**RTK survey quadcopter with a five-camera pod**

**Who and why**
- Survey firms that map sites from the air. They fly the aircraft themselves and pay for every repair.
- It travels by car and is put together on site by one person, often twice a day.

**Goals**
- Flight time: 1 hour without the pod, 45 minutes with it, on a 22.2 V battery.
- Carries other payloads up to 3 kg in the pod's place.
- The middle camera looks straight down, within 3°, at a 12 m/s mapping cruise.
- Comes apart and goes together by hand, rotor blades included. No more than 0.5 mm of play at any rotor after 1,000 rebuilds.
- Crash damage is repaired in the field without soldering.

**Limits**
- Mass with battery and pod: 4.5 kg at most.
- Packed: no piece over 600 × 250 × 200 mm.
- Flies from a 1 m square pad, rotors turning inside it.
- At least 40 mm between pod and ground.
- Airframe load: 35 N of lift at all four rotors at once.
- −10 to 40 °C, dust, rain showers.

**Must fit**
- A multi-band satellite antenna, 27.5 mm across and 57 mm tall, on an SMA thread, with open sky above it.
- Pictures leave by USB-C.

**Business**
- 400 aircraft a year.
- Build cost under €5,000 with battery and cameras; selling price about €14,000.
- Made by a small aircraft builder with metal and plastics shops. It neither lays up nor cuts carbon laminate. Two fitters assemble with hand tools.

---

**What the rotors must lift**

Without the pod I expect 3.4 kg; with it, 3.85 kg. A 3 kg payload makes 6.4 kg, or 63 N: 15.7 N a rotor in hover.

The 1 m pad sets the blades. I choose 386 mm propellers on motors 462 mm apart across and 472 mm fore and aft. The turning rotors then cover 848 × 858 mm.

- Hover at 3.4 kg: 8.3 N on a 0.117 m² disc needs 45 W of ideal power, so 180 W for four. At 56% overall efficiency, plus 15 W of electronics, that is about 340 W.
- Battery: 22.2 V × 17 Ah = 377 Wh, so 66 minutes. With the pod about 425 W, so 53 minutes. Both run the pack empty. With a fifth kept for landing, 302 Wh gives 53 and 43 minutes, short of both goals. The flight controller turns for home at that fifth. Before release the pack must hold 425 Wh at its present weight, size and peak current. Such cells have still to be found, and the 340 W measured, as 425 Wh leaves nothing over; more of the present cells would add about 0.7 kg, and only 0.65 kg is free.
- Heaviest hover: 166 W at the shaft and 569 rad/s is 0.29 N m. The motor is rated at 0.36.
- Full throttle: 0.6 N m at 7,750 rpm gives about 32 N, twice the heaviest weight. The frame is sized for 35 N.

**A frame that packs into 250 mm**

| Choice | Option | Result |
|---|---|---|
| Frame | One piece | 519 × 509 mm: too wide |
| | Four radial arms | Four couplings and four power connectors: too dear |
| | **Two T-shaped arms** | Two couplings; each arm is 519 × 219 mm |
| Legs | Fixed | Arm stands 209 mm tall without its antenna: over 200 |
| | **Folding** | 107 mm with the antenna on |
| Arm torsion | Pin in a keyway | 0.1 mm play at 12 mm radius is 2 mm at the motor |
| | **Tapered prongs** | Wedged, so no play |
| Level cameras | Gimbal | Adds motors, bearings and cost |
| | **Fuselage pitched 5°** | No moving parts |
| Pod cooling | Sealed | 22 W through 0.055 m² at 8 W/m²K: 50 K rise |
| | **Two fans** | 1.9 l/s carries 22 W with a 10 K air rise |

The 5° comes from drag. About 0.038 m² of drag area at 88 Pa gives 3.3 N, and 3.3/37.8 is 5.0° of nose-down lean. The fuselage stands 5° nose up on the rotor plane, so the pod comes level in cruise.

**The load path from motor to beam**

Two rotors pull 70 N on each arm. If one motor pulls alone, the torsion is 35 N × 236 mm = 8.3 N m.

- Boom, 18/16 mm carbon tube: 35 N × 210 mm over 215 mm³ is 34 MPa at the tee.
- Cross tube, 25/23 mm: 11.9 N m over 435 mm³ is 27 MPa.
- Socket shank at the beam: 14 N m over 447 mm³ is 31 MPa.

Stress would allow aluminium tubes, but they weigh about 80 g more per aircraft. The carbon tubes are bought cut and drilled. The tubes' bonded joints have 0.1 mm glue gaps, and a 2 mm dowel clocks each one.

The cross tubes rise 5.5° and plug into a milled beam between two 1.5 mm plates. Carbon plates would save about 40 g, but the shop doesn't cut laminate and the mass limit has room, so they are aluminium.

**Coupling an arm by hand**

A plug on the arm enters a socket in the beam. Two pins guide it, one at a different angle on each side, so the arms can't be swapped. An M29 × 1.5 collar then drives two 15° prongs into notches. Full torsion pushes the prongs apart with 680 N × tan 15° = 182 N. A 3 N m hand torque on the collar gives about 500 N. An O-ring brakes the collar and keeps rain out.

Ten contacts mate inside the joint. The power pair is rated 60 A; two motors draw 52 A at peak.

**Blades, legs and battery**

Blades come off with a 1.5 mm push and a quarter turn. The two hands have different posts and cross pins, so a blade on its own hub can't go on the wrong motor.

Each leg is a glued pair of mouldings on a pivot 151 mm above the ground. Skidding on two legs at 6.4 kg, with a friction of 0.6, gives about 19 N at a foot and, over a 10 mm lever, 290 N at the latch. The latch is therefore metal.

The battery slides in from the tail on two guides. Its own catch drops into the deck, so the door is only a cover.

**Hanging the pod**

A dovetail shoe slides into a rail under the beam. A spring leaf catches it and a thumb screw takes out the play. Four gel bushes of 3 N/mm carry about 0.4 kg, which gives 28 Hz against a rotor speed near 70 Hz in hover. Steel hangers pass through the bushes, so a torn one can't drop the pod.

**How the pieces are made at 400 a year**

| Pieces | Material | Process | What it asks of the shape |
|---|---|---|---|
| Top shell, pod shell and floor | ASA | Moulded | Draft, even walls |
| Body halves, bezel, door | PC-ABS | Moulded | Openings lean 3° where the mould shuts |
| Legs, propellers | PA6-GF30 | Moulded | Legs split lengthwise; blade bore reamed |
| Feet | EPDM | Moulded | Tapered plug |
| Beam, tees, mounts, rail, shoe, pod plate, latches | 6061 | Milled | Corner radii for the cutter |
| Motor rings, spring cups, antenna seat, tee cap | 6061 | Turned, rings and cups then milled | Round outlines |
| Sockets, plugs, collars, hubs | 7075 | Turned, some then milled | One common axis |
| Lock posts | Stainless 303 | Turned | Post and spindle in one set-up |
| Plates, hub plates | 6061 | Laser-cut | Flat |
| Nose bracket, camera carrier | 5052 | Laser-cut, bent | 1.5 mm bend radius |
| Battery guides | 6063 | Sawn profile | Constant section |
| Pod catch | 301 spring strip | Laser-cut, bent | One bend |
| Nose panel, light window | Acrylic | Laser-cut | Flat |
| Button | Acetal | Turned | Round outline |
| Latch and lock springs | Stainless 304 | Coiled | Closed ends |
| Power and light boards | FR4 | Etched, placed | Flat |

The cost aim keeps the variety down. One tee serves both arms, with a cap over the unused antenna post, and one mount serves all four corners. Motors, speed controllers, battery, cameras, radio and receiver are bought.

**Cables, assembly and repair**

Leads run inside, but for short lengths at the leg hinges and between the pod's shoe and plate. Motor, ring and speed controller are soldered on the bench into one unit. Its plug is mated outside the mount, on slack from a loose spiral in the loom, and then pushed into the boom.

The fitters bond the sockets into the beam, add the lower plate, rail and boards, then the deck, battery guides and covers. Arms are bonded first and wired after the glue has cured. The pod is built downward from its plate.

In the field an arm comes off by its collar. A motor unit takes four screws and one plug. A leg takes its pivot screw, but its plug lies in the boom, so the motor unit must come off first. For a bent socket, the beam is stocked as a spare, with both sockets bonded in and their leads fitted, ready to plug into the boards. That is a dear spare, and changing it on site has to be tried.

**Check against the brief**

| Target | Verdict |
|---|---|
| 1 hour bare, 45 min with pod | Missed by sum with a fifth kept for landing, 53 and 43 min; 66 and 53 min with no landing reserve, to be tested |
| 3 kg payload | To be tested; hover torque 0.29 of 0.36 N m by sum |
| Camera within 3° in cruise | To be tested; in hover it is 5° off |
| 35 N at each rotor | Met by sum for tubes, sockets and plugs in bending, 34 MPa at most, or about 100 at a dowel hole, against over 300 for common carbon tube and 500 for 7075; beam, tees, mounts and glued joints to be tested |
| 4.5 kg | Met; 3.85 kg estimated |
| Packed pieces | Met; largest 519 × 219 × 107 mm |
| 1 m pad | Met; 848 × 858 mm |
| 40 mm under the pod | Met; 47 mm at the rear lens guard |
| Rebuilt by hand | Met; collars, leg latches, thumb screw and quarter-turn blades need no tool |
| 0.5 mm play after 1,000 rebuilds | Not shown; at full lift the joint bends with 12 N m and the collar's 500 N at 12 mm holds 6, so the plug's 0.05 mm clearance shows as about 0.5 mm at a rotor, with nothing left for wear. The spigot must be longer or fit closer, and 1,000 rebuilds are then to be tested |
| Repair without soldering | Met for whole arms, motor units, legs and blades; missed for a bent socket, which is bonded in the beam and goes back to the shop until changing to the spare beam has been tried on site |
| Weather | To be tested: rain and dust at motors, body vents and pod fans, and the pack's output at −10 °C |
| Antenna, USB-C | Met; antenna on the left tee's SMA jack, nothing above it and the blades about 30 mm away; USB-C in the pod's rear rim |
| Build cost | Not costed; parts, moulds and fitters' hours must be added up against €5,000 before release; served by shared tees and mounts, two couplings and no gimbal |

The model doesn't have the 425 Wh pack yet: it still has the 377 Wh one.

The weak spots still open:
- The motors are unsealed and rely on varnish and drains. If rain or dust harms them, a sealed type must replace them.
- A powered pod standing in hot, still air may run its cameras 25 to 35 K above the air, so at 65 to 75 °C on a 40 °C day. Unless their maker allows that, the pod must keep them off until take-off.
- If the thumb screw is forgotten, the pod stays on but can shift a little, about 0.5 mm lengthways. The preflight list must include the screw.

design.py (build123d, millimetres) builds the pieces and their assembly, and ends with product, the parts list, where each made piece names the folder of its shop programs. Its other words: bodies: what moves as one, the first standing still; joins: how the copies of a body hold; joints: a tree, each at 0 in the pose drawn; stops: copies that meet at the end of a range; followers: pushed along until they touch; springs: their two ends; cables: drawn only; order: each copy with the way it comes from, and how far; show: about six seconds of the product at work; bends: pressed aside as the other moves; limbs: a latch, tab or flap that bends as part of its piece; carries: the load of its use; yearly: how many are made in a year; spec: the ratings, loads, sizes and flows of such a product; drives: what moves each axis; tools: tool points with their payload; balances: it walks, flies, swims or balances. Part 1 of 4:

FILE: design.py
"""H-frame RTK survey quadcopter with a five-camera pod. The nose points to -y; the aircraft's left is +x."""
import functools
import math

from build123d import *


# ---- Layout
MOTOR_X, MOTOR_Y = 231, 236
ROOT_Z = 145.5  # where the two arm axes meet
DIHEDRAL = 5.5  # the cross tubes rise outward
PITCH = 5  # the fuselage stands nose up, so that the pod is level in cruise
BOOM_Z = ROOT_Z + MOTOR_X * math.tan(math.radians(DIHEDRAL))
ARM_L = MOTOR_X / math.cos(math.radians(DIHEDRAL))
CORNERS = {"front left": (1, -1, 44.5), "rear right": (-1, 1, 44), "front right": (-1, -1, -39), "rear left": (1, 1, -41)}  # side, end, blade angle
BOND = 0.2  # on the diameter of a bonded seat
CLEAR = {2: 2.2, 2.2: 2.5, 2.5: 2.7, 3: 3.2}  # clearance holes
CORE = {2: 1.6, 2.5: 2.05, 3: 2.5}  # tap drills
COARSE = {2: 0.4, 2.5: 0.45, 3: 0.5}
PILOT = 1.8  # for a 2.2 screw in plastic
SINK_D, DEEP_SINK, SUNK_HEAD = 6.8, 7.3, 6.72  # ISO 10642 M3: flush, under a sliding face, the head itself
CLINCH_D = 4.2  # seat of an M3 clinch nut or standoff
PIN_D, PIN_SEAT = 2, 1.98  # ISO 2338 pins, pressed into reamed holes
LIMITER_D, LIMITER_L = 4.5, 1.8  # a brass bush takes the screw's force where it passes a plastic cover
SHUT_OFF = 3  # an opening's edge leans so far from the pull where the halves of a mould shut on each other
INSIDE_R = 0.8  # half a wall, in the inside corners of the covers

# ---- Fuselage skin; y runs aft and z up from the arms' root
BELLY, TAIL = -12.7, 107.5
SHELL_WALL, SHELL_DRAFT = 1.5, 0.75
SHELL_ROWS = [(-172, 41.5, 78, 67, 3), (-120, 42.2, 88.5, 74.5, 9), (-70, 43.2, 95, 80, 16), (-20, 43.5, 97.5, 82, 19), (50, 43.5, 96.5, 81, 19), (128, 43, 92.5, 76, 14)]  # y, half width, crown, shoulder, radius
SKIRT = [(-95, BELLY), (-80.5, 6.5), (-65.5, 21), (-50, 31.5), (-33.5, 38.5), (-11.5, 45), (11, 49.5), (46.5, 55), (111, 64.5)]
SHELL_TAIL = [(120, 74), (122.5, 110)]
SEAM_Y, SEAM_TILT, SEAM_GAP = -126.5, 21, 0.15  # between shell and nose, at the belly
WINDOW_Y, WINDOW_L, WINDOW_W, WINDOW_T, WINDOW_TOP = -59, 32, 7.5, 3, 95.5
BUTTON_Y, BUTTON_D, BUTTON_HOLE, BUTTON_TOP, BUTTON_H = -37.5, 6.4, 7, 96.6, 3.6  # level with the roof, so that a gripping hand passes over it
BUTTON_FLANGE, BUTTON_LIP = 8, 0.8  # keeps the button under the roof
BOOT_D, BOOT_H = 10.6, 1.7  # seals the button to the roof
SWITCH_H, SWITCH_TRAVEL, STEM_HOLE = 9.5, 0.25, (3.4, 2.6)
BAND_Y, BAND_L, BAND_W, BAND_R, BAND_DEEP = 9, 182, 14, 3, 0.3  # the sunk band round window, button and groove
SPINE_Y, SPINE_L, SPINE_W, SPINE_DEEP = 29, 104, 1.6, 0.6  # the thin groove along the roof
BOSS_D = 5
SHELL_SEAT = 67  # the shell's four bosses stand at this height
SHELL_SCREWS = [(27, -151), (38.3, 112.5)]  # x of each pair, y
LIGHT_Y, LIGHT_L, LIGHT_W, LIGHT_T, LIGHT_Z, LIGHT_HOLES, LIGHT_PLUG = -54, 66, 16, 1, 85.1, 57, -14  # status board under the roof
BODY_HALF, BODY_WALL, BODY_DRAFT, BODY_EDGE, BODY_HEEL = 41, 1.7, 0.6, 2.5, 10
BODY_INNER, BODY_FRONT = BODY_HALF - BODY_WALL, -124.5
BODY_TOP = [(100, SHELL_SEAT), (72, 59), (19, 39), (19, 58), (7, 58), (7, 37), (-32, 37), (-55, 42), (-100, 19), (-125, 0)]
BODY_SEAM, BELLY_YS = 0.1, (-104, -50, 78)  # each half has three screws of its own
LUG_X, LUG_END, LUG_T, LUG_HOLE = 35.5, 116, 2.5, 2.4  # carries the shell's tail
RIB_SLANT, RIB_FOOT, RIB_W, RIB_DEEP, VENT_W, VENT_FOOT = 54, -4.5, 1.4, 0.5, 2.4, 23
RIBS = [(-81, 15), (-69, 16), (-57, 16), (-45, 13), (-33, 6), (20, 28), (32, 33), (44, 39), (56, 37), (68, 29), (80, 20), (92, 12)]  # foot's y, top's z
ARM_HOLE, ARM_NOTCH_X, ARM_NOTCH_W = 30.6, 30, 17.6
SILL_LAND, SILL_BEVEL = 0.8, 0.3  # the bevel on the door's sill grows toward the seam
FACE_Y, FACE_Z, FACE_TILT = -150, 9, 13  # lower edge of the nose's face
FACE = (35.5, 67.5, 59, 2.5)  # half width, crown, shoulder, radius
SEAM = (41.7, 98.5, 86.8, 3.5)
NOSE_WALL, PANEL_T, PANEL_RIM, CHIN = 1.6, 1.5, 1.2, -24.5
RADAR_Z, NOSE_SCREW_X, NOSE_WELL, NOSE_BOSS = 42, 28, 6.2, 8.8  # height of the radar and of the bezel's two screws
RADAR_W, RADAR_H, RADAR_T, RADAR_SCREW_X = 36, 30, 11, 13.5
HINGE_Y, HINGE_Z, KNUCKLE_R, TRUNNION_D, TRUNNION_HOLE, EYE_D, SILL = TAIL, 18, 2.2, 2.7, 3, 6.2, 14.7  # the battery door swings right down
DOOR_FRONT = HINGE_Y - KNUCKLE_R
DOOR_HALF, DOOR_T, DOOR_WAIST, DOOR_ARCH = 39, 1.6, 62.5, (34.8, 89, 77)
EAR_Y, EAR_Z, EAR_H, EAR_T, CATCH_Y, CATCH_H = 88.5, 48.5, 19, 1.2, 97, 0.9  # snap ears, pressed through the side walls
HUMP_Y, HUMP_L = 91.7, 1  # each ear rises to the skin, where a fingertip finds it

# ---- Core
PLATE_T, PLATE_HALF, FLOOR_Z, CORE_H = 1.5, 35.5, -11, 30
BEAM_Z = FLOOR_Z + PLATE_T
DECK_Z = BEAM_Z + CORE_H
DECK_TOP = DECK_Z + PLATE_T
SPACER_X, SPACER_YS = 29.5, (-120, -82, 91)
BEAM_END, BEAM_W, BEAM_WINDOW, BEAM_BORE, BEAM_SEAT, BEAM_WAY = 32, 25, (28, 21, 4.5), 20, 17, 14
BEAM_TOP_HOLES, BEAM_LOW_HOLES, GRUB_X = (22, 8), (9, 8), 21
POWER_Y, POWER_W, POWER_L, POWER_HOLES, BOARD_T, STANDOFF_H = -88, 50, 74, (42, 66), 1.6, 6
BOARD_Z = FLOOR_Z + STANDOFF_H
BATTERY_PLUG, ARM_PLUG, POLE_PITCH, SMALL_PLUGS = (8.4, -29), (8.6, 21.5), 7.2, {"controller": (-20.5, -2), "payload": (19.5, -15.4), "radio": (20.5, 2)}  # on the power board
STACK_PITCH = 30.5  # the standard 30.5 mm M3 pattern of flight stacks
PILOT_Y, RADIO_Y, MODULE_W, STACK_H = 36, 77, 38, 10
SPREADER_W = 22  # the radio's 5 W go through a spreader and a pad into the lower plate, and on into beam and rail
BRACKET_HALF, BRACKET_FRONT, BRACKET_BACK, BRACKET_TOP, BRACKET_TIP, BEND_R = 35, -138, -102, 52, -156, 1.5
BRACKET_HEEL = -110  # a second pair of screws holds the foot down, close to the upright that stops the battery
WIRE_WINDOW, EDGE_T = (-119, 49, 18, 4), 0.8  # in deck and bracket, over the battery's plugs and the board's front screws: y, width, length, radius; its rubber edging
PLUG_Z, PLUG_SCREW_X, PLUG_PIN_X, PLUG_GUIDE_X, DATA_PITCH, PLUG_BACK = 39, 21, 7, 12, 2.5, (30, 3, 10)  # battery socket
BUMPER_X, BUMPER_D, BUMPER_H, OVERTRAVEL = 29.3, 8, 8, 0.3  # two rubber bumpers, squeezed 1 mm, hold the battery against its catch with about 20 N
BATTERY_HALF, BATTERY_H, BATTERY_FRONT, BATTERY_BACK, BATTERY_WALL = 35, 57, -95, 104.7, 1.2
RUNNER_X, RUNNER_H, CELLS_FROM, CELLS_TO = 36.6, 3, -87, 96  # the runners at the pack's foot go in one way up only
CELL_PITCH, CELL_H = 11.2, 54.4  # six pouches on edge: 0.66 l, or 575 Wh/l
BOLT_Y, BOLT_T, BOLT_W, BOLT_TIP_W, BOLT_LOW, BOLT_TOP, BOLT_LIFT, BOLT_TAB = 98.95, 3.4, 20, 14, 20.3, 40, 3, (33, 36)  # the pack's catch drops into a slot of the deck
BOLT_SPRING = (0.4, 3.2, 12)
GUIDE_IN, GUIDE_OUT, GUIDE_BASE, GUIDE_LIP, GUIDE_H, GUIDE_PLAY, GUIDE_L, GUIDE_RAMP = 25.5, 38.6, 2.5, 5.7, 7.2, 0.3, 197, 45
BATTERY_LOW = DECK_TOP + GUIDE_BASE

# ---- Arm, by distance from the root
CROSS_D, CROSS_BORE, BOOM_D, BOOM_BORE = 25, 23, 18, 16
COLLAR_D, COLLAR_FROM, COLLAR_TO, COLLAR_BORE = 32, 43.5, 65.5, 25.4
THREAD_D, THREAD_P, THREAD_FROM, THREAD_TO = 29, 1.5, 49, 56  # M29 x 1.5
SOCKET_D, SPIGOT_D, SPIGOT_FROM, FLANGE_D, FLANGE_TO, STUB_TO, STUB_BORE, FLANGE_BORE = 26, 22, 37, 27.2, 62.5, 88, 20, 17
PRONG_D, PRONG_W, PRONG_H, PRONG_TAPER, WEDGE_GAP = 26.8, 8, 3, 15, 0.3  # the collar wedges two prongs into the flange's notches, so the arm's torsion has no backlash
PRONG_TOP, FLANGE_FROM = THREAD_TO + PRONG_H, THREAD_TO + WEDGE_GAP
NOTCH_FROM, NOTCH_TO, NOTCH_FLOOR, NOTCH_R = 54.5, 60.4, 10.1, 1.3
SHANK_D, SOCKET_SEAT = BEAM_BORE - 0.06, SPIGOT_FROM - 0.5
SEAL_CORD, SEAL_GROOVE, SEAL_RIB = 2, 2.65, 28  # an O-ring, squeezed 17%, brakes the collar and keeps rain out
INSERT_D, INSERT_L, CONNECTOR_L = 16, 12, 21  # connector inserts
SHROUD_D, SHROUD_L, MALE_L = 13.8, 11, 7  # the arm's pins end 4 mm inside a shroud, deeper than a prong reaches
KEY_Z, KEY_AT, CODE_AT = 43, 90, {1: 255, -1: 225}  # two pins find their keyways 14 mm before home, the shroud is entered at 10.5, the contacts meet at 6.5; the second pin tells left from right
DOWEL_L, KEY_L, INDEX_L, INDEX_Z = 4, 5, 6, 34.3  # the key pin clocks the plug's insert too, and an index pin the socket's
KEY_TIP = (INSERT_D + 0.1) / 2 + DOWEL_L
KEYWAY_W, KEYWAY_FROM, KEYWAY_TO = 2.1, 40, 12.2
TUBE_DOWEL, TEE_DOWEL, MOUNT_DOWEL, DOWEL_SUNK = 11, 18, 32, 0.1  # a dowel from below clocks and locks each bonded joint
SLEEVE_D = 20.5
TEE_HALF, TEE_D, TEE_L, TEE_CONE, TEE_TIP, TEE_SEAT, TEE_WAY, TEE_WAY_END, TEE_BLEND = 26, 27.5, 36, 13, 18, 14, 20, 7, 2
POST_X, POST_D, POST_H, POST_SEAT, POST_BORE, POST_FLOOR, SEAT_T = -4.5, 26, 15.5, 18, 16, 3, 2
ANTENNA_D, RADOME_D, ANTENNA_BASE, ANTENNA_H = 27.5, 25, 14, 57
SMA_D, SMA_P, SMA_HOLE = 6.35, 0.706, 6.5  # SMA, 1/4-36
CAP_D, CAP_H, CAP_DISH, CAP_DEEP = 25.5, 5.5, 21.5, 3

# ---- Motor mount and leg; y runs toward the tee and z up from the boom's axis
PUCK_D, PUCK_TOP, PUCK_LOW, NECK_HALF, NECK_END, SLEEVE_END, BOOM_END = 39, 8, -5, 10.3, 23.6, 39, 25
CROSS_L, BOOM_L = 155.5, 2 * (MOTOR_Y - BOOM_END)
NECK_R, PUCK_GROOVES, PUCK_GROOVE, GROOVE_CUTTER = 4.5, (1.5, -1.5), (0.5, 0.3), 8  # two fine grooves run round the puck, and out at the neck
NECK_AT = math.degrees(math.acos((NECK_HALF + NECK_R) / (PUCK_D / 2 + NECK_R)))
ROOM_D, ROOM_FLOOR, ROOM_R, PAD_R = 36, -3.5, 2.2, 2.6  # the speed controller's room
ROOM_WAY, ROOM_WAY_Z = (14.4, 8), 0.6  # passes a mated plug into the boom
RING_SCREWS, RING_SINK, RING_SPIGOT, RING_LOW = (14, 6), (4.8, 1), 37, 3.5
RING_D, RING_TOP, RING_DISH, RING_RECESS, MOTOR_Z = 46.6, 12.3, 42, 34, 8.3
MOTOR_PCD, SHAFT_RECESS = 25, (10, 1)  # four M3 on 25
LEAD_SLOT, LEAD_Y, LEAD_PITCH, LEAD_D = (11, 4), -12, 3.5, 1.6  # the motor's leads pass the ring, and are soldered into the controller under it
DISH_DRAIN, DISH_DRAIN_PCD, ROOM_DRAIN, ROOM_DRAIN_X = 1.5, 40.2, 2.5, 14.5  # rain leaves the ring's dish outside the mount
ESC_W, ESC_L, ESC_H, ESC_Y, ESC_WELL = 18.6, 25, 6, -3, 3
STOW_Y, DRIVE_PLUG, DRIVE_PITCH, DRIVE_PAIR_L, CUP_DEEP = 46, (12, 5.3), 3.5, 20, 6  # an MR30 pair joins the controller to the loom, and lies in the boom
SLACK_FROM, SLACK_R, SLACK_PITCH, SLACK_TURNS = 206, 5.5, 26, 5  # the loom's loose spiral gives 80 mm, so that the plugs are mated outside the mount
BELL_D, BELL_LOW, BELL_TOP, STATOR_D, STACK_Z, STACK_L, SHAFT_D = 46.4, 12.7, 26, 41, 13.8, 8, 4
BELL_SEAM, BELL_SEAM_DEEP = 2.8, 0.3  # between the bell's cap and its ring
PIVOT_Y, PIVOT_Z, PIVOT_HOLE, FORK_R, FORK_HALF, FORK_GAP = 8, -16.5, 3.1, 9.5, 10, 11.8
BRAKE_BORE, BRAKE_CORD, BRAKE_SEAT, BRAKE_DEEP = 4, 1.5, 7.3, 1.05  # an O-ring in each side of the leg's head, squeezed 20%
BAR_OUT, BAR_IN, BAR_LOW = -5.5, -1.35, -8  # the leg's heel bears under this bar, and its latch behind it
JACK_D, JACK_Z, JACK_PAIR_L = 3.5, 5.7, 18  # the leg's lead plugs in inside the boom
DROP_Y, DROP_HOLE, DROP_BORE = 11.2, 4, 1.2  # it drops through a grommet, close beside the pivot
DROP_SLOT, PIVOT_BOSS, GRIP_AT = 1.8, 5, (9.6, -40)  # a rib in the leg grips it, and between the two it folds at a radius of 7 mm or more
DETENT_AT, PLUNGER_D, PLUNGER_L, BALL_D, BALL_OUT, DETENT_CONE = 6.5, 3, 4, 2, 0.7, (1.75, 0.6)  # a ball in one cheek keeps the folded leg up
LEG_HALF, LEG_WALL, FOOT_T = 5.75, 1.5, 1.5
LEG_INSIDE_R, LEG_MOUTH = 0.6, (8.1, 0.8)  # the round leaves a flat for the antenna; the mouth leads the foot in
LEG_END = FOOT_T - BOOM_Z
LEG_OUT = [(-3, BAR_LOW - 0.05), (-3, -34, 60), (-1.3, -56, 60), (-1, LEG_END)]
LEG_IN = [(10, LEG_END), (10.3, -60, 60), (13, -30, 40), (13, BAR_LOW - 0.05, 5)]
LEG_Y, LEG_PINS = 4.5, (-62, -152)
AERIAL_L, COMPASS_L, COMPASS_Z = 78, 22, -130  # antennas in the front legs; compasses low in the rear ones, far from all power leads
LATCH_W, LATCH_OUT, LATCH_IN, LATCH_LOW, THUMB_Y, THUMB_TOP, LATCH_LIFT = 6, -1.3, 2.5, -24, -6, -16, 3.3
LATCH_PLAY, RIB_CUT = 0.12, 2.5
THUMB_RIBS = [(THUMB_Y - 0.85, (THUMB_TOP + LATCH_LOW) / 2 + k * 2.3) for k in (-1, 0, 1)]
LATCH_SPRING = (0.4, 3.4, 12)  # wire, outside, fitted length

# ---- Propeller and its twist lock, from the top of the bell
LOCK_D, LOCK_FLANGE, LOCK_H, LOCK_PCD, CUP_BORE, CUP_SINK = 21, 1.2, 5.1, 15.4, 9.7, (4, 2.2)
LOCK_POSTS, LOCK_PINS = {-1: 6, 1: 5}, {-1: 10, 1: 14}  # by hand: a silver hub doesn't pass the thick post, nor a red one the long pin
POST_PLAY, POST_FOOT, HUB_NECK = 0.03, (7.6, 2), (7.8, 3)  # the neck lengthens the hub's bore, inside the spring
SHAFT_SEAT = (SHAFT_D + 0.02, 1)  # centres the post on the motor's shaft
HUB_D, HUB_Z, HUB_H, HUB_PUSH = 19, 6.7, 5, 1.5
GROOVE_Z, TRACK_Z, SLOT_W, GROOVE_W, SLOT_OVER = 1.2, 2.6, 2.5, 2.1, 1.8
PIN_Z = HUB_Z + GROOVE_Z + PIN_D / 2
LOCK_TOP, PROP_Z = PIN_Z + 2.3, HUB_Z + HUB_H
LOCK_SPRING = (0.6, 9.3, HUB_Z - LOCK_FLANGE)
PROP_SCREWS, PROP_HOLE, ROOT_T, CLAMP_L, CLAMP_W, CLAMP_T = 12, 4, 3.4, 22.5, 12, 2  # two M3 at 12 mm
SPINDLE_TOP = PROP_Z + ROOT_T + 0.5  # the post ends in a spindle, which centres the blade by its reamed bore
BLADE = [  # radius, leading and trailing edge across, their heights, thickness, edge land, camber
    (12, 7, -7, 0, 0, 3.4, 3.4, 0), (17, 7, -7, 0, 0, 3.4, 3.2, 0), (23, 7.1, -7.2, 0.5, -0.4, 3.4, 2.4, 0), (30, 7.8, -9, 2.5, -2.3, 3.4, 1.4, 0.2),
    (36, 9, -15, 4.5, -5.8, 3.3, 1, 0.7), (42, 10, -20.5, 5.3, -8.5, 3.2, 0.9, 1.2), (50, 10.7, -21.5, 5.3, -8.2, 3.1, 0.9, 1.4), (63, 11.5, -20.8, 4.8, -6.5, 2.9, 0.9, 1.4),
    (80, 12.2, -19.2, 4.1, -4.7, 2.7, 0.9, 1.3), (100, 12, -17, 3.3, -3.1, 2.4, 0.9, 1.2), (125, 10.8, -14.2, 2.5, -1.9, 2.1, 0.9, 1), (150, 9.4, -11.5, 1.8, -1.2, 1.8, 0.9, 0.8),
    (168, 8.2, -9.7, 1.3, -1, 1.6, 0.9, 0.6), (178, 7.5, -8.8, 1.1, -0.9, 1.5, 0.9, 0.5), (184, 6.6, -8.5, 1.1, -0.7, 1.5, 0.9, 0.4), (188, 4.4, -8.6, 1.8, 0.5, 1.5, 1.1, 0.3),
    (190.5, 1.5, -9, 3.2, 2.5, 1.6, 1.3, 0.2), (192.5, -2.5, -9.6, 5, 4.8, 1.7, 1.5, 0.1)]  # the edges keep a land
TIP_ROW = 12  # the winglet's sections start here

# ---- Payload slide and camera pod; the pod's y runs aft from its middle
POD_Y = -11
RAIL_HALF, RAIL_FRONT, RAIL_BACK, RAIL_LOW, DOVE_TOP, DOVE_HALF, DOVE_ANGLE = 20, -52, 49, -18.5, -15, 17, 60
STOP_X, CONTACT_X, CONTACT_L, CONTACT_WAY = 11.5, 5.5, 8, 6
SHOE_HALF, SHOE_TOP, SHOE_LOW, SHOE_BACK = 30, -18.65, -20.7, 64
STEP_AT, STEP_DEEP = 61, 2.5  # a leaf under the belly rides over the shoe and drops into this step, until a finger presses it up
LEAF_W, LEAF_T, LEAF_L, LEAF_ANGLE, LEAF_R, LEAF_ROOT, LEAF_END, LEAF_SCREWS = 22, 0.4, 36, 10, 2, 86, 96.5, (5, 92)  # 6 N at its tip lift it, and it bears 350 N end on
THUMB_AT, THUMB_L, THUMB_TIP, THUMB_HOLE, THUMB_DEEP = 54, 10, 2.4, 3.2, 1.8  # the screw's tip seats in the drill's cone, and drives the shoe onto its flanks
RAIL_KEY, RAIL_KEY_OUT, SHOE_GROOVE = (12.5, 45), 1.3, (3, 1.6)  # a pin off the middle lets the shoe in front first only
DOVE_PLAY, SHOE_LAND, SHOE_CROWN = 0.08, DOVE_TOP - 0.7, DOVE_TOP - 0.15
RAIL_WINDOWS, SHOE_WINDOW, WINDOW_R = [(-26, 22, 20), (26, 22, 20)], (16, 18, 56), 4.5  # y, width, length
STOP_Y = POD_Y - SHOE_HALF - 2.75
BELLY_WINDOWS = [(RAIL_HALF + 0.4, RAIL_FRONT - 0.4, RAIL_BACK + 0.4), (LEAF_W / 2 + 0.7, RAIL_BACK, LEAF_END + 0.5)]  # half width, front, back: the rail and the pod's catch pass the belly
DAMPER_AT, DAMPER_D, DAMPER_NECK, DAMPER_H, DAMPER_UNDER, HANGER_D, WASHER_T = 24, 9, 6.5, 8, 5.5, 4.5, 0.8  # the pod rests on the bushes' lower halves, and steel hangers pass right through
POST_AT, SINK_W, PAD_T, PAD_GAP = 18, 24, 1, 0.8  # the controller's heat goes into a finned block, and through a pad into the plate
FIN_BASE, FIN_W, FIN_PITCH, FIN_COUNT = (56, 27, 1.5), 1.5, (3.2, 3.6), (5, 8)
FAN_AT, FAN_W, FAN_T, FAN_PITCH, FAN_BORE, FAN_HUB, FAN_STAND = 37, 30, 10, 24, 27.6, 16, 8  # two fans blow 1.9 l/s in at the floor's left corners, and it leaves at the right ones
FAN_BOSS, FAN_PILOT, FAN_SOCKET = 6, 2.3, (-24, 26)
GRILLE_W, GRILLE_PITCH, GRILLE_SLOTS, FILTER_W, FILTER_T = 2.4, 3.6, (14, 22, 25, 26, 25, 22, 14), 32, 0.3
LID_W, LID_R, LID_TOP, LID_LOW, CROWN_W, CROWN_R, LID_T, LID_SCREWS, LID_SEAT, LID_SEAT_R = 92, 18, -32, -39, 76, 14, 1.5, 37.3, 77, 17
CROWN_TOP = SHOE_LOW - DAMPER_H
CROWN_ROOM, POD_CABLE_Y, POD_CABLE_D = (72.5, 15), -17, 6
PORT_Y, PORT_Z, PORT_D = 25, -36, 3
USB_X, USB_Z, USB_W, USB_H, USB_L = 20, -35.5, 9, 3.2, 9  # a USB-C socket in the rear rim gives out the pictures
HANGER_L = DAMPER_H + LID_T + DAMPER_UNDER
POD_TOP, POD_BAND, POD_LOW, POD_TIERS, POD_LEDGE = (95, 19.5), (-78, 141, 32), (-88, 142, 32.5), 9, 1
POD_WALL, POD_SCREWS = 1.7, 55
LENS_AT, LENS_WINDOW, RIM_H = 53, 28, 4
PANE_D, PANE_T, PANE_SUNK, LENS_AIM = 30, 1, 0.2, -91.5  # a glass pane closes each guard
GUARD_LOW = POD_LOW[0] - POD_WALL - RIM_H
CAMERA_W, CAMERA_T, LENS_D, LENS_L, CAMERA_SCREWS, CAMERA_TILT = 26, 12, 14, 18.5, 10, 45
POD_BOARD_Z = CROWN_TOP - LID_T - STACK_H - BOARD_T
CARRIER_Z = POD_BOARD_Z - CORE_H - PLATE_T
WING_AT, WING_L = 19, 25
WING_MID = (LENS_AT - WING_AT) * math.cos(math.radians(CAMERA_TILT)) + (LENS_AIM - CARRIER_Z) * math.sin(math.radians(CAMERA_TILT))  # each lens looks through its window's middle

ON = (Align.CENTER, Align.CENTER, Align.MIN)
UNDER = (Align.CENTER, Align.CENTER, Align.MAX)
SIDES = (1, -1)
HULL = Pos(0, 0, ROOT_Z) * Rot(-PITCH, 0, 0)
POD = HULL * Pos(0, POD_Y, 0)
TUBES = [Pos(0, 0, ROOT_Z) * Rot(0, 0, turn) * Rot(0, 90 - DIHEDRAL, 0) for turn in (0, 180)]  # z runs outward, x down
ARMS = [tube * Rot(0, 0, -side * PITCH) for tube, side in zip(TUBES, SIDES)]
ROOTS = [HULL.inverse() * arm for arm in ARMS]
TEES = [Rot(0, 0, turn) * Pos(MOTOR_X, 0, BOOM_Z) for turn in (0, 180)]
MOUNTS = [Pos(side * MOTOR_X, end * MOTOR_Y, BOOM_Z) * Rot(0, 0, 90 + 90 * end) for side, end, _ in CORNERS.values()]
ROTORS = [Pos(side * MOTOR_X, end * MOTOR_Y, BOOM_Z + BELL_TOP) * Rot(0, 0, angle) for side, end, angle in CORNERS.values()]
HANDS = [side * end for side, end, _ in CORNERS.values()]  # 1 turns anticlockwise, seen from above


def sin(angle):
    return math.sin(math.radians(angle))


def cos(angle):
    return math.cos(math.radians(angle))


def tan(angle):
    return math.tan(math.radians(angle))


FACE_PLANE = Plane((0, FACE_Y, FACE_Z), (1, 0, 0), (0, -cos(FACE_TILT), -sin(FACE_TILT)))
SEAM_PLANE = Plane((0, SEAM_Y, BELLY), (1, 0, 0), (0, -cos(SEAM_TILT), -sin(SEAM_TILT)))
UPRIGHT = Plane.XZ.offset(-BRACKET_FRONT)  # square to the fuselage, so that the radar looks level in cruise
RADAR_ON_FACE = (RADAR_Z - FACE_Z) / cos(FACE_TILT)
CROSS_PLANE = Plane((0, 0, 0), (0, 1, 0), (-cos(DIHEDRAL), 0, -sin(DIHEDRAL)))  # in the tee, looking along the cross tube


def pair(x, y=0):
    return [(x, y), (-x, y)]


def four(x, y, about=0):
    return [(a * x, about + b * y) for b in SIDES for a in SIDES]


def circle_of(diameter, count, start=0):
    return [(diameter / 2 * cos(start + k * 360 / count), diameter / 2 * sin(start + k * 360 / count)) for k in range(count)]


def radial(angle, z, radius):
    """A place on a round piece, whose z points in toward the axis."""
    return Rot(0, 0, angle) * Pos(radius, 0, z) * Rot(0, -90, 0)


SPACERS = [(side * SPACER_X, y) for y in SPACER_YS for side in SIDES]
BELLY_SCREWS = [(side * SPACER_X, y) for side in SIDES for y in BELLY_YS]
HEEL_SCREWS = pair(SPACER_X, BRACKET_HEEL)
DAMPERS, POD_POSTS = four(DAMPER_AT, DAMPER_AT), four(POST_AT, POST_AT)
MOTOR_SCREWS, LEADS = circle_of(MOTOR_PCD, 4, 45), [(k * LEAD_PITCH, LEAD_Y) for k in (-1, 0, 1)]
GRILLES = four(FAN_AT, FAN_AT)
FANS = GRILLES[0::2]
FAN_SCREWS = [(x + dx, y + dy) for x, y in FANS for dx, dy in four(FAN_PITCH / 2, FAN_PITCH / 2)]
FAN_Z = POD_LOW[0] + FAN_STAND
DISH_DRAINS = circle_of(DISH_DRAIN_PCD, 3, 30)
STOPS = [(side * STOP_X, STOP_Y) for side in SIDES]
POWER_POSTS = four(POWER_HOLES[0] / 2, POWER_HOLES[1] / 2, POWER_Y)
PILOT_POSTS, RADIO_POSTS = (four(STACK_PITCH / 2, STACK_PITCH / 2, y) for y in (PILOT_Y, RADIO_Y))
CONTACT_Y = POD_Y - SHOE_HALF - CONTACT_L / 2
LENSES = [(0, 0), *circle_of(2 * LENS_AT, 4)]
WINGS = [Rot(0, 0, turn) * Pos(WING_AT, 0, CARRIER_Z) * Rot(0, -CAMERA_TILT, 0) * Pos(WING_MID, 0, 0) for turn in (0, 90, 180, 270)]


def outline(*corners):
    """A polygon; a third number rounds that corner."""
    with BuildSketch() as sketch:
        Polygon(*[corner[:2] for corner in corners], align=None)
        for x, y, *radius in corners:
            if radius:
                fillet(sketch.vertices().sort_by_distance((x, y, 0))[0], radius[0])
    return sketch.sketch


def both_sides(*corners):
    """An outline that is symmetric about the y axis, from its +x half."""
    return outline(*corners, *[(-corner[0], *corner[1:]) for corner in reversed(corners)])


def turned(*profile):
    """A solid of revolution about z, from (diameter, z) points."""
    with BuildPart() as piece:
        revolve(Plane.XZ * outline(*[(d / 2, *rest) for d, *rest in profile]), Axis.Z)
    return piece.part


def oval(length, width, grow=0.0):
    with BuildSketch() as sketch:
        SlotOverall(length + grow, width + grow)
    return sketch.sketch


def arch(half, crown, shoulder, radius, low=0, lean=0.0):
    """The fuselage's section: two sides that lean in, and a round roof."""
    foot = half + (shoulder - low) * tan(lean)
    with BuildSketch() as sketch:
        with BuildLine():
            Polyline((-half, shoulder), (-foot, low), (foot, low), (half, shoulder))
            ThreePointArc((half, shoulder), (0, crown), (-half, shoulder))
        make_face()
        fillet(sketch.vertices().group_by(Axis.Y)[-1], radius)
    return sketch.sketch


def inset(half, crown, shoulder, radius, by):
    return half - by, crown - by, shoulder - by * (0.9 if radius > 5 else 0.6), max(radius - by, 1)


def cone(diameter, length, draft=1.0):
    """A boss or core pin along z that is this wide at z = 0 and grows by its draft."""
    return turned((0, 0), (diameter, 0), (diameter + 2 * abs(length) * tan(draft), length), (0, length))


def countersink(mouth, d=3, length=10):
    return turned((0, 0), (mouth, 0), (CLEAR[d], (CLEAR[d] - mouth) / 2), (CLEAR[d], -length), (0, -length))


def tapped(d, thread, drilled):
    """A blind tapped hole, down from z = 0."""
    return turned((0, 0), (d, 0), (d, -thread), (CORE[d], -thread), (CORE[d], -drilled), (0, -drilled - 0.3 * CORE[d]))


def pin_seat(length=DOWEL_L):
    """The reamed hole for a pin that stands on z = 0."""
    return turned((0, -1), (PIN_SEAT, -1), (PIN_SEAT, length + 0.5), (0, length + 0.5))


# ---- Covers

@functools.cache
def hull(wall=0.0):
    with BuildPart() as skin:
        loft([Plane.XZ.offset(-y) * arch(*inset(*row, wall), BELLY - 8, SHELL_DRAFT) for y, *row in SHELL_ROWS])
    return skin.part


def shell_side():
    """All that lies above the skirt's edge, between the nose seam and the tail."""
    top = SHELL_TAIL[-1][1]
    with BuildPart() as side:
        with BuildSketch(Plane.YZ):
            with BuildLine():
                Spline(*SKIRT)
                Polyline(SKIRT[-1], *SHELL_TAIL, (SEAM_Y - (top - BELLY) * tan(SEAM_TILT), top), (SEAM_Y, BELLY), SKIRT[0])
            make_face()
        extrude(amount=80, both=True)
    return side.part


def shell_room():
    """The inside of the top shell, with its bosses and their holes"""
    posts = [(side * x, y, SHELL_SEAT) for x, y in SHELL_SCREWS for side in SIDES]
    lights = [(0, LIGHT_Y + end * LIGHT_HOLES / 2, LIGHT_Z + LIGHT_T) for end in SIDES]
    boss, holes = cone(BOSS_D, 25, 0.6), [cone(PILOT, depth, -0.5) for depth in (8.5, 8.5, 9.5, 9.5, 9, 6.5)]
    with BuildPart() as room:
        add(hull(SHELL_WALL))
        with Locations(*posts, *lights):
            add(boss, mode=Mode.SUBTRACT)
        with BuildSketch(Plane.XY.offset(SHELL_SEAT)):
            with Locations(*[(side * (SHELL_SCREWS[1][0] + 4), SHELL_SCREWS[1][1]) for side in SIDES]):
                Rectangle(6, 2.4)  # ties the tail bosses to the wall
        extrude(amount=15, taper=-0.6, mode=Mode.SUBTRACT)
        for place, hole in zip(posts + lights, holes):
            with Locations(place):
                add(hole)
    return room.part


def roof_openings(drilled):
    with BuildPart() as openings:
        with BuildSketch(Plane.XY.offset(LIGHT_Z)):
            with Locations((0, WINDOW_Y)):
                SlotOverall(WINDOW_L + 0.2, WINDOW_W + 0.2, 90)
            if drilled:
                with Locations((0, BUTTON_Y)):
                    Circle(BUTTON_HOLE / 2)
        extrude(amount=15)
    return openings.part


def roof_recess(plan, deep):
    sunk = Pos(0, 0, -deep) * hull()
    with BuildPart() as recess:
        extrude(Plane.XY.offset(LIGHT_Z) * plan, 15)
        add(sunk, mode=Mode.SUBTRACT)
    return recess.part


def shell_outside():
    with BuildSketch() as band:
        with Locations((0, BAND_Y)):
            RectangleRounded(BAND_W, BAND_L, BAND_R)
    with BuildSketch() as spine:
        with Locations((0, SPINE_Y)):
            SlotOverall(SPINE_L, SPINE_W, 90)
    recesses = [roof_recess(band.sketch, BAND_DEEP), roof_recess(spine.sketch, SPINE_DEEP)]
    with BuildPart() as outside:
        add(hull())
        for recess in recesses:
            add(recess, mode=Mode.SUBTRACT)
    return outside.part


def top_shell(drilled=True):
    with BuildPart() as shell:
        add(shell_outside())
        add(shell_room(), mode=Mode.SUBTRACT)
        add(roof_openings(drilled), mode=Mode.SUBTRACT)
        add(shell_side(), mode=Mode.INTERSECT)
    return shell.part


def make_top_shell():
    return top_shell()


def make_light_window():
    with BuildPart() as window:
        with BuildSketch():
            SlotOverall(WINDOW_L, WINDOW_W, 90)
        extrude(amount=WINDOW_T)
    return window.part


def button_profile():
    return [(0, 0), (BUTTON_FLANGE, 0), (BUTTON_FLANGE, BUTTON_LIP), (BUTTON_D, BUTTON_LIP), (BUTTON_D, BUTTON_H - 0.5), (BUTTON_D - 1, BUTTON_H), (0, BUTTON_H)]


def make_button():
    with BuildPart() as button:
        add(turned(*button_profile()))
        Cylinder(STEM_HOLE[0] / 2, STEM_HOLE[1], align=ON, mode=Mode.SUBTRACT)  # grips the switch's 3.5 mm stem
    return button.part


def floor_at(x):
    """The inside of the belly, which falls toward the seam by its draft."""
    return FLOOR_Z - (PLATE_HALF - x) * tan(BODY_DRAFT)


def slanted(foot, low, top, width):
    """One of the slanted ribs or vents on the body's side."""
    ends = [(foot + (z - RIB_FOOT) / tan(RIB_SLANT), z) for z in (low, top)]
    with BuildSketch() as sketch:
        SlotCenterPoint([(a + b) / 2 for a, b in zip(*ends)], ends[1], width)
    return sketch.sketch


def body_outside():
    """The left half of the lower body as a solid, with the door's eye, its ribs and the notch under the arm."""
    low, grow, lean = floor_at(BODY_HALF) - BODY_WALL, BODY_HALF * tan(BODY_DRAFT), BODY_HALF * tan(SHUT_OFF)
    lug = SHELL_SEAT - LUG_T
    side = Plane.YZ.offset(BODY_HALF)
    sections = [plane * outline((BODY_FRONT - s, low - g), (TAIL + g, low - g, BODY_HEEL + g), (TAIL + g, lug - g), (LUG_END + g, lug - g), (LUG_END + g, 75 + s), (BODY_FRONT - s, 75 + s))
                for plane, g, s in ((Plane.YZ, grow, lean), (side, 0, 0))]
    with BuildPart() as outside:
        loft(sections, ruled=True)
        fillet(outside.faces().sort_by(Axis.X)[-1].edges().filter_by(lambda e: e.center().Z < lug - 20 and e.center().Y > BODY_FRONT), BODY_EDGE)
        with Locations(side), Locations((HINGE_Y, HINGE_Z)):
            add(cone(EYE_D, -BODY_HALF, BODY_DRAFT))
        with BuildSketch(side):
            for foot, top in RIBS:
                add(slanted(foot, RIB_FOOT, top, RIB_W))
        extrude(amount=-RIB_DEEP, mode=Mode.SUBTRACT)
        with BuildSketch(Plane.YZ.offset(ARM_NOTCH_X)):
            with Locations((0, BELLY)):
                Rectangle(ARM_NOTCH_W, 12)
        extrude(amount=BODY_HALF + 1 - ARM_NOTCH_X, taper=-SHUT_OFF, mode=Mode.SUBTRACT)
    return outside.part


def body_room():
    """The inside of the left half, rounded where belly and tail meet the side"""
    back, low, grow = TAIL - BODY_WALL, floor_at(BODY_INNER), BODY_INNER * tan(BODY_DRAFT)
    sections = [Plane.YZ.offset(x) * outline((-150, low - g), (back + g, low - g, BODY_HEEL - BODY_WALL + g), (back + g, 90), (-150, 90)) for x, g in ((0, grow), (BODY_INNER, 0))]
    with BuildPart() as room:
        loft(sections, ruled=True)
        fillet(room.faces().sort_by(Axis.X)[-1].edges(), INSIDE_R)
    return room.part


def body_openings():
    """The door's opening and the windows in the belly, which widen toward the seam"""
    back, grow, lean = TAIL - BODY_WALL, BODY_INNER * tan(BODY_DRAFT), BODY_INNER * tan(SHUT_OFF)
    doorway = [Plane.YZ.offset(x) * outline((100 - s, SILL - g), (back + SILL_LAND + g, SILL - g), (TAIL + g, SILL - SILL_BEVEL - s), (125 + s, SILL - SILL_BEVEL - s), (125 + s, 80 + s), (100 - s, 80 + s))
               for x, g, s in ((0, grow, lean), (BODY_INNER, 0, 0))]
    with BuildPart() as openings:
        loft(doorway, ruled=True)
        for half, front, end in BELLY_WINDOWS:
            extrude(Plane.YZ.offset(half) * outline((front, -50), (end, -50), (end, 0), (front, 0)), -half, taper=-SHUT_OFF)
    return openings.part


def body_half(side, drilled=True):
    wall = Plane.YZ.offset(BODY_HALF + 1)
    ear_low, ear_top = (EAR_Z + end * (EAR_H / 2 + 0.75) for end in (-1, 1))
    thread = (ROOTS[0] * Pos(0, 0, (THREAD_FROM + PRONG_TOP) / 2)).position  # the wall slides on over it
    with BuildPart() as half:
        add(body_outside())
        add(body_room(), mode=Mode.SUBTRACT)
        add(body_openings(), mode=Mode.SUBTRACT)
        extrude(wall * outline((-135, -25), (130, -25), (130, SHELL_SEAT), *BODY_TOP), -BODY_HALF - 2, taper=BODY_DRAFT, mode=Mode.INTERSECT)
        with BuildSketch(Plane.YZ.offset(BODY_INNER + 0.5)):
            with Locations(((TAIL + LUG_END) / 2, SHELL_SEAT - LUG_T / 2)):
                Rectangle(LUG_END - TAIL - 0.4, LUG_T - 0.1)
        extrude(amount=LUG_X - BODY_INNER - 0.5, taper=BODY_DRAFT)
        with BuildSketch(wall):
            with Locations((thread.Y, thread.Z)):
                Circle(ARM_HOLE / 2)
            with Locations((HINGE_Y, HINGE_Z)):
                Circle(TRUNNION_HOLE / 2)
            add(outline((EAR_Y - 1.3, ear_low, 3), (CATCH_Y + 0.2, ear_low, 0.6), (CATCH_Y + 0.2, ear_top, 0.6), (EAR_Y - 1.3, ear_top, 3)))
            add([slanted(foot, VENT_FOOT, top, VENT_W) for foot, top in RIBS if top > VENT_FOOT])
        extrude(amount=-BODY_WALL - 1.05, mode=Mode.SUBTRACT)
        split(bisect_by=Plane.YZ.offset(BODY_SEAM))
        if drilled:
            with Locations(*[(SPACER_X, y, FLOOR_Z) for y in BELLY_YS]):
                Cylinder(LIMITER_D / 2, 8, mode=Mode.SUBTRACT)
            with Locations((*SHELL_SCREWS[1], SHELL_SEAT)):
                Cylinder(LUG_HOLE / 2, 8, mode=Mode.SUBTRACT)
        if side < 0:
            mirror(about=Plane.YZ, mode=Mode.REPLACE)
    return half.part


def make_left_body():
    return body_half(1)


def make_right_body():
    return body_half(-1)


def nose_outside():
    with BuildPart() as outside:
        loft([FACE_PLANE * arch(*FACE), SEAM_PLANE.offset(SEAM_GAP) * arch(*SEAM, 0, 1)], ruled=True)
        split(bisect_by=Plane(FACE_PLANE.from_local_coords((0, CHIN)), z_dir=FACE_PLANE.y_dir))  # a land in place of a feather edge
    return outside.part


def nose_room():
    """The inside of the nose"""
    front = PANEL_T + NOSE_WALL
    with BuildPart() as room:
        loft([FACE_PLANE.offset(-front) * arch(FACE[0] - 0.4, FACE[1] - 1.2, FACE[2] - 0.8, 1.5, -0.5), SEAM_PLANE.offset(SEAM_GAP) * arch(*inset(*SEAM, 2.6), 4, 1)], ruled=True)
        floor, chin = room.faces().sort_by(Axis(FACE_PLANE.origin, FACE_PLANE.z_dir))[-1], room.faces().sort_by(Axis.Z)[0]
        fillet(floor.edges() + chin.edges().sort_by(Axis.Z)[1:3], INSIDE_R)
    return room.part


def nose_pillars(width, floor, short):
    """Two pillars square to the face, long enough across for a driver that lies along y. They end parallel to the bracket"""
    foot = FACE_PLANE.to_local_coords(Vector(0, BRACKET_FRONT, RADAR_Z))
    with BuildPart() as pillars:
        with BuildSketch(FACE_PLANE.offset(foot.Z - 3)):
            with Locations(*pair(NOSE_SCREW_X, (foot.Y + RADAR_ON_FACE) / 2)):
                SlotCenterToCenter(RADAR_ON_FACE - foot.Y, width, 90)
        extrude(amount=3 - foot.Z - short, taper=-1)
        split(bisect_by=UPRIGHT.offset(floor))
    return pillars.part


def nose_recesses():
    """The panel's seat, the radar's opening and the screw wells"""
    wells = nose_pillars(NOSE_WELL, LIMITER_L - 0.05, 0)
    with BuildPart() as recesses:
        extrude(FACE_PLANE.offset(-PANEL_T) * arch(*inset(*FACE, PANEL_RIM), PANEL_RIM), PANEL_T + 1)
        with BuildSketch(FACE_PLANE):
            with Locations((0, RADAR_ON_FACE)):
                RectangleRounded(RADAR_W + 6, RADAR_H + 6, 4)
        extrude(amount=-PANEL_T - NOSE_WALL)
        add(wells)
    return recesses.part


def nose_bezel(drilled=True):
    with BuildPart() as bezel:
        add(nose_outside())
        add(nose_room(), mode=Mode.SUBTRACT)
        add(nose_pillars(NOSE_BOSS, 0, PANEL_T + 0.5))
        fillet(bezel.faces().filter_by(FACE_PLANE).sort_by(Axis.Y)[-1].inner_wires().edges(), INSIDE_R)
        add(nose_recesses(), mode=Mode.SUBTRACT)
        if drilled:
            with Locations(UPRIGHT), Locations(*pair(NOSE_SCREW_X, RADAR_Z)):
                Cylinder(LIMITER_D / 2, LIMITER_L, align=ON, mode=Mode.SUBTRACT)
    return bezel.part


def make_nose_bezel():
    return nose_bezel()


def make_nose_panel():
    with BuildPart() as panel:
        extrude(arch(*inset(*FACE, PANEL_RIM + 0.15), PANEL_RIM + 0.15), PANEL_T)
    return panel.part


def door_outline():
    with BuildSketch() as sketch:
        add(arch(*DOOR_ARCH, 4, HINGE_Z))
        add(both_sides((DOOR_HALF, HINGE_Z), (DOOR_HALF, DOOR_WAIST, 1.5)))
    return sketch.sketch


def ear_side():
    """A snap ear seen from the side; it narrows toward its tip."""
    half = lambda y: EAR_H / 2 + (y - CATCH_Y) * tan(SHUT_OFF)
    return Plane.YZ * outline(*[(y, EAR_Z + end * half(y)) for y, end in ((HINGE_Y, -1), (HINGE_Y, 1), (EAR_Y, 1), (EAR_Y, -1))])

def make_battery_door():
    front, back = DOOR_FRONT, DOOR_FRONT + DOOR_T
    ear = [(DOOR_HALF - EAR_T - 0.2, front), (DOOR_HALF - EAR_T, EAR_Y), (DOOR_HALF + 0.15, EAR_Y), (BODY_HALF, HUMP_Y), (BODY_HALF, HUMP_Y + HUMP_L),
           (DOOR_HALF + CATCH_H + 0.1, CATCH_Y - 2.2), (DOOR_HALF + CATCH_H, CATCH_Y), (DOOR_HALF + 0.1, CATCH_Y), (DOOR_HALF, front)]
    with BuildPart() as ears:
        with BuildSketch(Plane.XY.offset(EAR_Z)):
            add(outline(*ear))
            mirror(about=Plane.YZ)
        extrude(amount=EAR_H, both=True)
        extrude(ear_side(), 50, both=True, mode=Mode.INTERSECT)
    with BuildPart() as door:
        with BuildSketch(Plane.XZ.offset(-back)):
            add(door_outline())
        extrude(amount=DOOR_T)
        with Locations((0, HINGE_Y, HINGE_Z)):
            Cylinder(KNUCKLE_R, 2 * DOOR_HALF, rotation=(0, 90, 0))
            Box(2 * DOOR_HALF, KNUCKLE_R, KNUCKLE_R, align=(Align.CENTER, Align.MAX, Align.MIN))
            Cylinder(TRUNNION_D / 2, 2 * BODY_HALF - 0.4, rotation=(0, 90, 0))
        add(ears.part)
    return door.part


# ---- Core

def make_lower_plate():
    with BuildPart() as plate:
        with BuildSketch():
            add(both_sides((PLATE_HALF, SPACER_YS[0] - 6, 4), (PLATE_HALF, -21.5, 3), (29, -15, 3), (29, 15, 3), (PLATE_HALF, 21.5, 3), (PLATE_HALF, SPACER_YS[2] + 6, 3)))
            with Locations(*four(*BEAM_LOW_HOLES), *STOPS):
                Circle(CLEAR[3] / 2, mode=Mode.SUBTRACT)
            with Locations(*SPACERS):
                Circle(1.5, mode=Mode.SUBTRACT)  # seats of the M3 clinch studs
            with Locations(*POWER_POSTS, *PILOT_POSTS, *RADIO_POSTS, *BELLY_SCREWS, *pair(*LEAF_SCREWS)):
                Circle(CLINCH_D / 2, mode=Mode.SUBTRACT)
            with Locations((0, CONTACT_Y)):
                Circle(CONTACT_WAY / 2, mode=Mode.SUBTRACT)
            with Locations((0, POWER_Y)):
                RectangleRounded(44, 52, 6, mode=Mode.SUBTRACT)
            with Locations((0, PILOT_Y)):
                Circle(12.5, mode=Mode.SUBTRACT)
            with Locations((0, -27)):
                RectangleRounded(40, 18, 6, mode=Mode.SUBTRACT)
        extrude(amount=PLATE_T)
    return plate.part


def make_deck():
    with BuildPart() as deck:
        with BuildSketch():
            add(both_sides((GUIDE_OUT, BRACKET_FRONT + 4, 6), (GUIDE_OUT, BATTERY_BACK - 0.3, 2)))
            with Locations(*SPACERS, *four(*BEAM_TOP_HOLES)):
                Circle(CLEAR[3] / 2, mode=Mode.SUBTRACT)
            with Locations(*HEEL_SCREWS):
                Circle(CLINCH_D / 2, mode=Mode.SUBTRACT)
            with Locations((0, WIRE_WINDOW[0])):
                RectangleRounded(*WIRE_WINDOW[1:], mode=Mode.SUBTRACT)
            with Locations((0, BOLT_Y - 0.5)):
                RectangleRounded(BOLT_TIP_W + 1.5, BOLT_T + 1, 0.4, mode=Mode.SUBTRACT)  # the battery's catch bears on its aft edge
            with Locations((0, -50)):
                RectangleRounded(48, 64, 8, mode=Mode.SUBTRACT)
            with Locations((0, PILOT_Y), (0, RADIO_Y)):
                RectangleRounded(48, 34, 8, mode=Mode.SUBTRACT)
        extrude(amount=PLATE_T)
    return deck.part


def beam_face():
    """The beam seen from the front: its ends stand square to the arms."""
    end = lambda z: (BEAM_END - z * sin(DIHEDRAL)) / cos(DIHEDRAL)
    with BuildSketch() as sketch:
        add(both_sides((end(BEAM_Z) + 0.5, BEAM_Z), (end(DECK_Z) + 0.5, DECK_Z)))
        with Locations((0, (BEAM_Z + DECK_Z) / 2)):
            RectangleRounded(*BEAM_WINDOW, mode=Mode.SUBTRACT)
    return sketch.sketch


def make_centre_beam():
    bore = turned((0, 10), (BEAM_WAY, 10), (BEAM_WAY, BEAM_SEAT), (BEAM_BORE, BEAM_SEAT), (BEAM_BORE, BEAM_END - 0.4), (BEAM_BORE + 0.8, BEAM_END), (60, BEAM_END), (60, 40), (0, 40))
    blind = tapped(3, 6, 7.5)
    with BuildPart() as beam:
        extrude(Plane.XZ * beam_face(), BEAM_W / 2, both=True)
        with Locations(*ROOTS):
            add(bore, mode=Mode.SUBTRACT)
        with Locations(*[(x, y, DECK_Z) for x, y in four(*BEAM_TOP_HOLES)]):
            add(blind, mode=Mode.SUBTRACT)
        with Locations(*[(side * GRUB_X, GRUB_Y, DECK_Z) for side in SIDES]):
            Cylinder(1.5, 12, align=UNDER, mode=Mode.SUBTRACT)
        with Locations(*[(x, y, BEAM_Z) for x, y in four(*BEAM_LOW_HOLES)]):
            Cylinder(1.5, 7, align=ON, mode=Mode.SUBTRACT)
    return beam.part


def make_nose_bracket():
    low, top, outer = DECK_TOP + PLATE_T, SHELL_SEAT - PLATE_T, BEND_R + PLATE_T
    side = outline((BRACKET_BACK, BRACKET_TOP), (BRACKET_BACK, DECK_TOP, outer), (BRACKET_FRONT, DECK_TOP, outer), (BRACKET_FRONT, top, BEND_R), (BRACKET_TIP, top), (BRACKET_TIP, SHELL_SEAT),
                   (BRACKET_FRONT + PLATE_T, SHELL_SEAT, outer), (BRACKET_FRONT + PLATE_T, low, BEND_R), (BRACKET_BACK - PLATE_T, low, BEND_R), (BRACKET_BACK - PLATE_T, BRACKET_TOP))
    with BuildPart() as bracket:
        extrude(Plane.YZ * side, BRACKET_HALF, both=True)
        for plane, holes in bracket_holes():
            extrude(plane * holes, PLATE_T + 0.5, both=True, mode=Mode.SUBTRACT)
    return bracket.part


def bracket_holes():
    """The holes of the rear upright, the foot, the front upright and the top flange, each with its plane."""
    with BuildSketch() as rear:
        with Locations((0, PLUG_Z)):
            RectangleRounded(PLUG_BACK[0] + 2, PLUG_BACK[2] + 2, 2)
            with GridLocations(2 * PLUG_SCREW_X, 0, 2, 1):
                Circle(CLINCH_D / 2)
    with BuildSketch() as foot:
        with Locations((0, WIRE_WINDOW[0])):
            RectangleRounded(*WIRE_WINDOW[1:])
        with Locations(*SPACERS[:2], *HEEL_SCREWS):
            Circle(CLEAR[3] / 2)
    with BuildSketch() as front:
        with Locations((0, RADAR_Z)):
            RectangleRounded(14, 20, 5)
        with Locations(*[(side * x, RADAR_Z) for side in SIDES for x in (NOSE_SCREW_X, RADAR_SCREW_X)]):
            Circle(CLINCH_D / 2)
    with BuildSketch() as flange:
        with Locations(*[(side * SHELL_SCREWS[0][0], SHELL_SCREWS[0][1]) for side in SIDES]):
            Circle(CLEAR[2.2] / 2)
    return [(Plane.XZ.offset(-BRACKET_BACK), rear.sketch), (Plane.XY.offset(DECK_TOP), foot.sketch), (UPRIGHT, front.sketch), (Plane.XY.offset(SHELL_SEAT), flange.sketch)]


def guide_section():
    wall, reach = RUNNER_X + GUIDE_PLAY, BATTERY_HALF + GUIDE_PLAY
    return [(GUIDE_IN, 0), (GUIDE_OUT, 0), (GUIDE_OUT, GUIDE_H), (reach, GUIDE_H), (reach, GUIDE_LIP), (wall, GUIDE_LIP), (wall, GUIDE_BASE), (GUIDE_IN, GUIDE_BASE)]


def make_battery_guide():
    sink = countersink(DEEP_SINK)
    with BuildPart() as guide:
        extrude(Plane.XZ * outline(*guide_section()), GUIDE_L / 2, both=True)
        extrude(Plane.YZ * both_sides((GUIDE_L / 2, 0), (GUIDE_L / 2 - GUIDE_H / tan(GUIDE_RAMP), GUIDE_H)), GUIDE_OUT, both=True, mode=Mode.INTERSECT)  # the pack rides up the mitred end
        with Locations((SPACER_X, 0, GUIDE_BASE)), GridLocations(0, SPACER_YS[2] - SPACER_YS[1], 1, 2):
            add(sink, mode=Mode.SUBTRACT)
    return guide.part


def make_power_board():
    with BuildPart() as board:
        with BuildSketch():
            RectangleRounded(POWER_W, POWER_L, 3)
            with GridLocations(*POWER_HOLES, 2, 2):
                Circle(CLEAR[3] / 2, mode=Mode.SUBTRACT)
        extrude(amount=BOARD_T)
    return board.part


def make_light_board():
    with BuildPart() as board:
        with BuildSketch():
            RectangleRounded(LIGHT_W, LIGHT_L, 3)
            with GridLocations(0, LIGHT_HOLES, 1, 2):
                Circle(CLEAR[2.2] / 2, mode=Mode.SUBTRACT)
        extrude(amount=LIGHT_T)
    return board.part


# ---- Arm

GRUB_Y, GRUB_TOP = -GRUB_X * tan(DIHEDRAL) * sin(PITCH), DECK_Z - 1.7  # the set screw that clocks the socket
GRUB = (ROOTS[0].inverse() * Pos(GRUB_X, GRUB_Y, GRUB_TOP)).position
DIMPLE_D, DIMPLE_DEEP = 3.2, 7.73  # from the screw's head; its tip seats in the drill's cone


def socket_profile():
    """Outside from the beam outward, then the bore back again."""
    groove = THREAD_FROM - SEAL_GROOVE
    return [(SHANK_D - 1, BEAM_SEAT + 0.5), (SHANK_D, BEAM_SEAT + 1), (SHANK_D, BEAM_END), (SOCKET_D, BEAM_END), (SOCKET_D, groove - 3), (SEAL_RIB, groove - 2), (SEAL_RIB, groove),
            (SOCKET_D, groove), (SOCKET_D, THREAD_FROM), (THREAD_D, THREAD_FROM), (THREAD_D, THREAD_TO - (THREAD_D - PRONG_D) / 2), (PRONG_D, THREAD_TO), (PRONG_D, PRONG_TOP),
            (SPIGOT_D + 0.6, PRONG_TOP), (SPIGOT_D, PRONG_TOP - 0.3), (SPIGOT_D, SOCKET_SEAT), (INSERT_D + 0.1, SOCKET_SEAT), (INSERT_D + 0.1, SOCKET_SEAT - INSERT_L), (BEAM_WAY, SOCKET_SEAT - INSERT_L), (BEAM_WAY, BEAM_SEAT + 0.5)]


def wedge(low, high, *radius):
    """A prong seen along x; the plug's notches have the same flanks."""
    return both_sides(*[(PRONG_W / 2 - (z - THREAD_TO) * tan(PRONG_TAPER), z, *radius) for z in (low, high)])


INDEX_PIN = radial(KEY_AT, INDEX_Z, SOCKET_D / 2 - DOWEL_SUNK)


def arm_socket(side):
    dimple = turned((0, 0), (DIMPLE_D, 0), (DIMPLE_D, -DIMPLE_DEEP), (0, -DIMPLE_DEEP - 0.3 * DIMPLE_D))
    with BuildPart() as socket:
        add(turned(*socket_profile()))
        with BuildSketch(Plane.YZ):
            add(both_sides((THREAD_D, THREAD_TO), (THREAD_D, PRONG_TOP)))
            add(wedge(THREAD_TO, PRONG_TOP), mode=Mode.SUBTRACT)
        extrude(amount=THREAD_D, both=True, mode=Mode.SUBTRACT)
        with Locations(*[Rot(0, 0, angle) * Pos(0, 0, KEYWAY_FROM) for angle in (KEY_AT, CODE_AT[side])]):
            Box(KEYWAY_TO, KEYWAY_W, PRONG_TOP - KEYWAY_FROM, align=(Align.MIN, Align.CENTER, Align.MIN), mode=Mode.SUBTRACT)
        with Locations(Pos(GRUB.X, 0, GRUB.Z) * Rot(0, DIHEDRAL - 90, 0)):
            add(dimple, mode=Mode.SUBTRACT)
        with Locations(INDEX_PIN):
            add(pin_seat(INDEX_L), mode=Mode.SUBTRACT)
    return socket.part


def make_arm_socket():
    return arm_socket(-1)


def make_antenna_arm_socket():
    return arm_socket(1)


def plug_profile():
    spigot, stub, seat = SPIGOT_D - 0.05, CROSS_BORE - BOND, SPIGOT_FROM + CONNECTOR_L
    return [(spigot - 1.6, SPIGOT_FROM), (spigot, SPIGOT_FROM + 0.8), (spigot, FLANGE_FROM), (FLANGE_D, FLANGE_FROM), (FLANGE_D, FLANGE_TO), (stub, FLANGE_TO), (stub, STUB_TO - 0.5), (stub - 1, STUB_TO),
            (STUB_BORE, STUB_TO), (STUB_BORE, FLANGE_TO), (FLANGE_BORE, FLANGE_TO - 1.5), (FLANGE_BORE, seat + 2), (BEAM_WAY, seat + 2), (BEAM_WAY, seat), (INSERT_D + 0.1, seat), (INSERT_D + 0.1, SPIGOT_FROM)]


def plug_pins(side):
    """The key pin, the coding pin, and the dowel, which sets the arm level on the pitched fuselage."""
    return radial(KEY_AT, KEY_Z, KEY_TIP), radial(CODE_AT[side], KEY_Z, KEY_TIP), radial(side * PITCH, FLANGE_TO + TUBE_DOWEL, CROSS_D / 2 - DOWEL_SUNK)


def plug_notch():
    return wedge(NOTCH_FROM, NOTCH_TO, NOTCH_R)


def arm_plug(side):
    with BuildPart() as plug:
        add(turned(*plug_profile()))
        for end in SIDES:
            extrude(Plane.YZ.offset(end * NOTCH_FLOOR) * plug_notch(), end * FLANGE_D / 2, mode=Mode.SUBTRACT)
        with Locations(*plug_pins(side)):
            add(pin_seat(), mode=Mode.SUBTRACT)
    return plug.part


def make_arm_plug():
    return arm_plug(-1)


def make_antenna_arm_plug():
    return arm_plug(1)
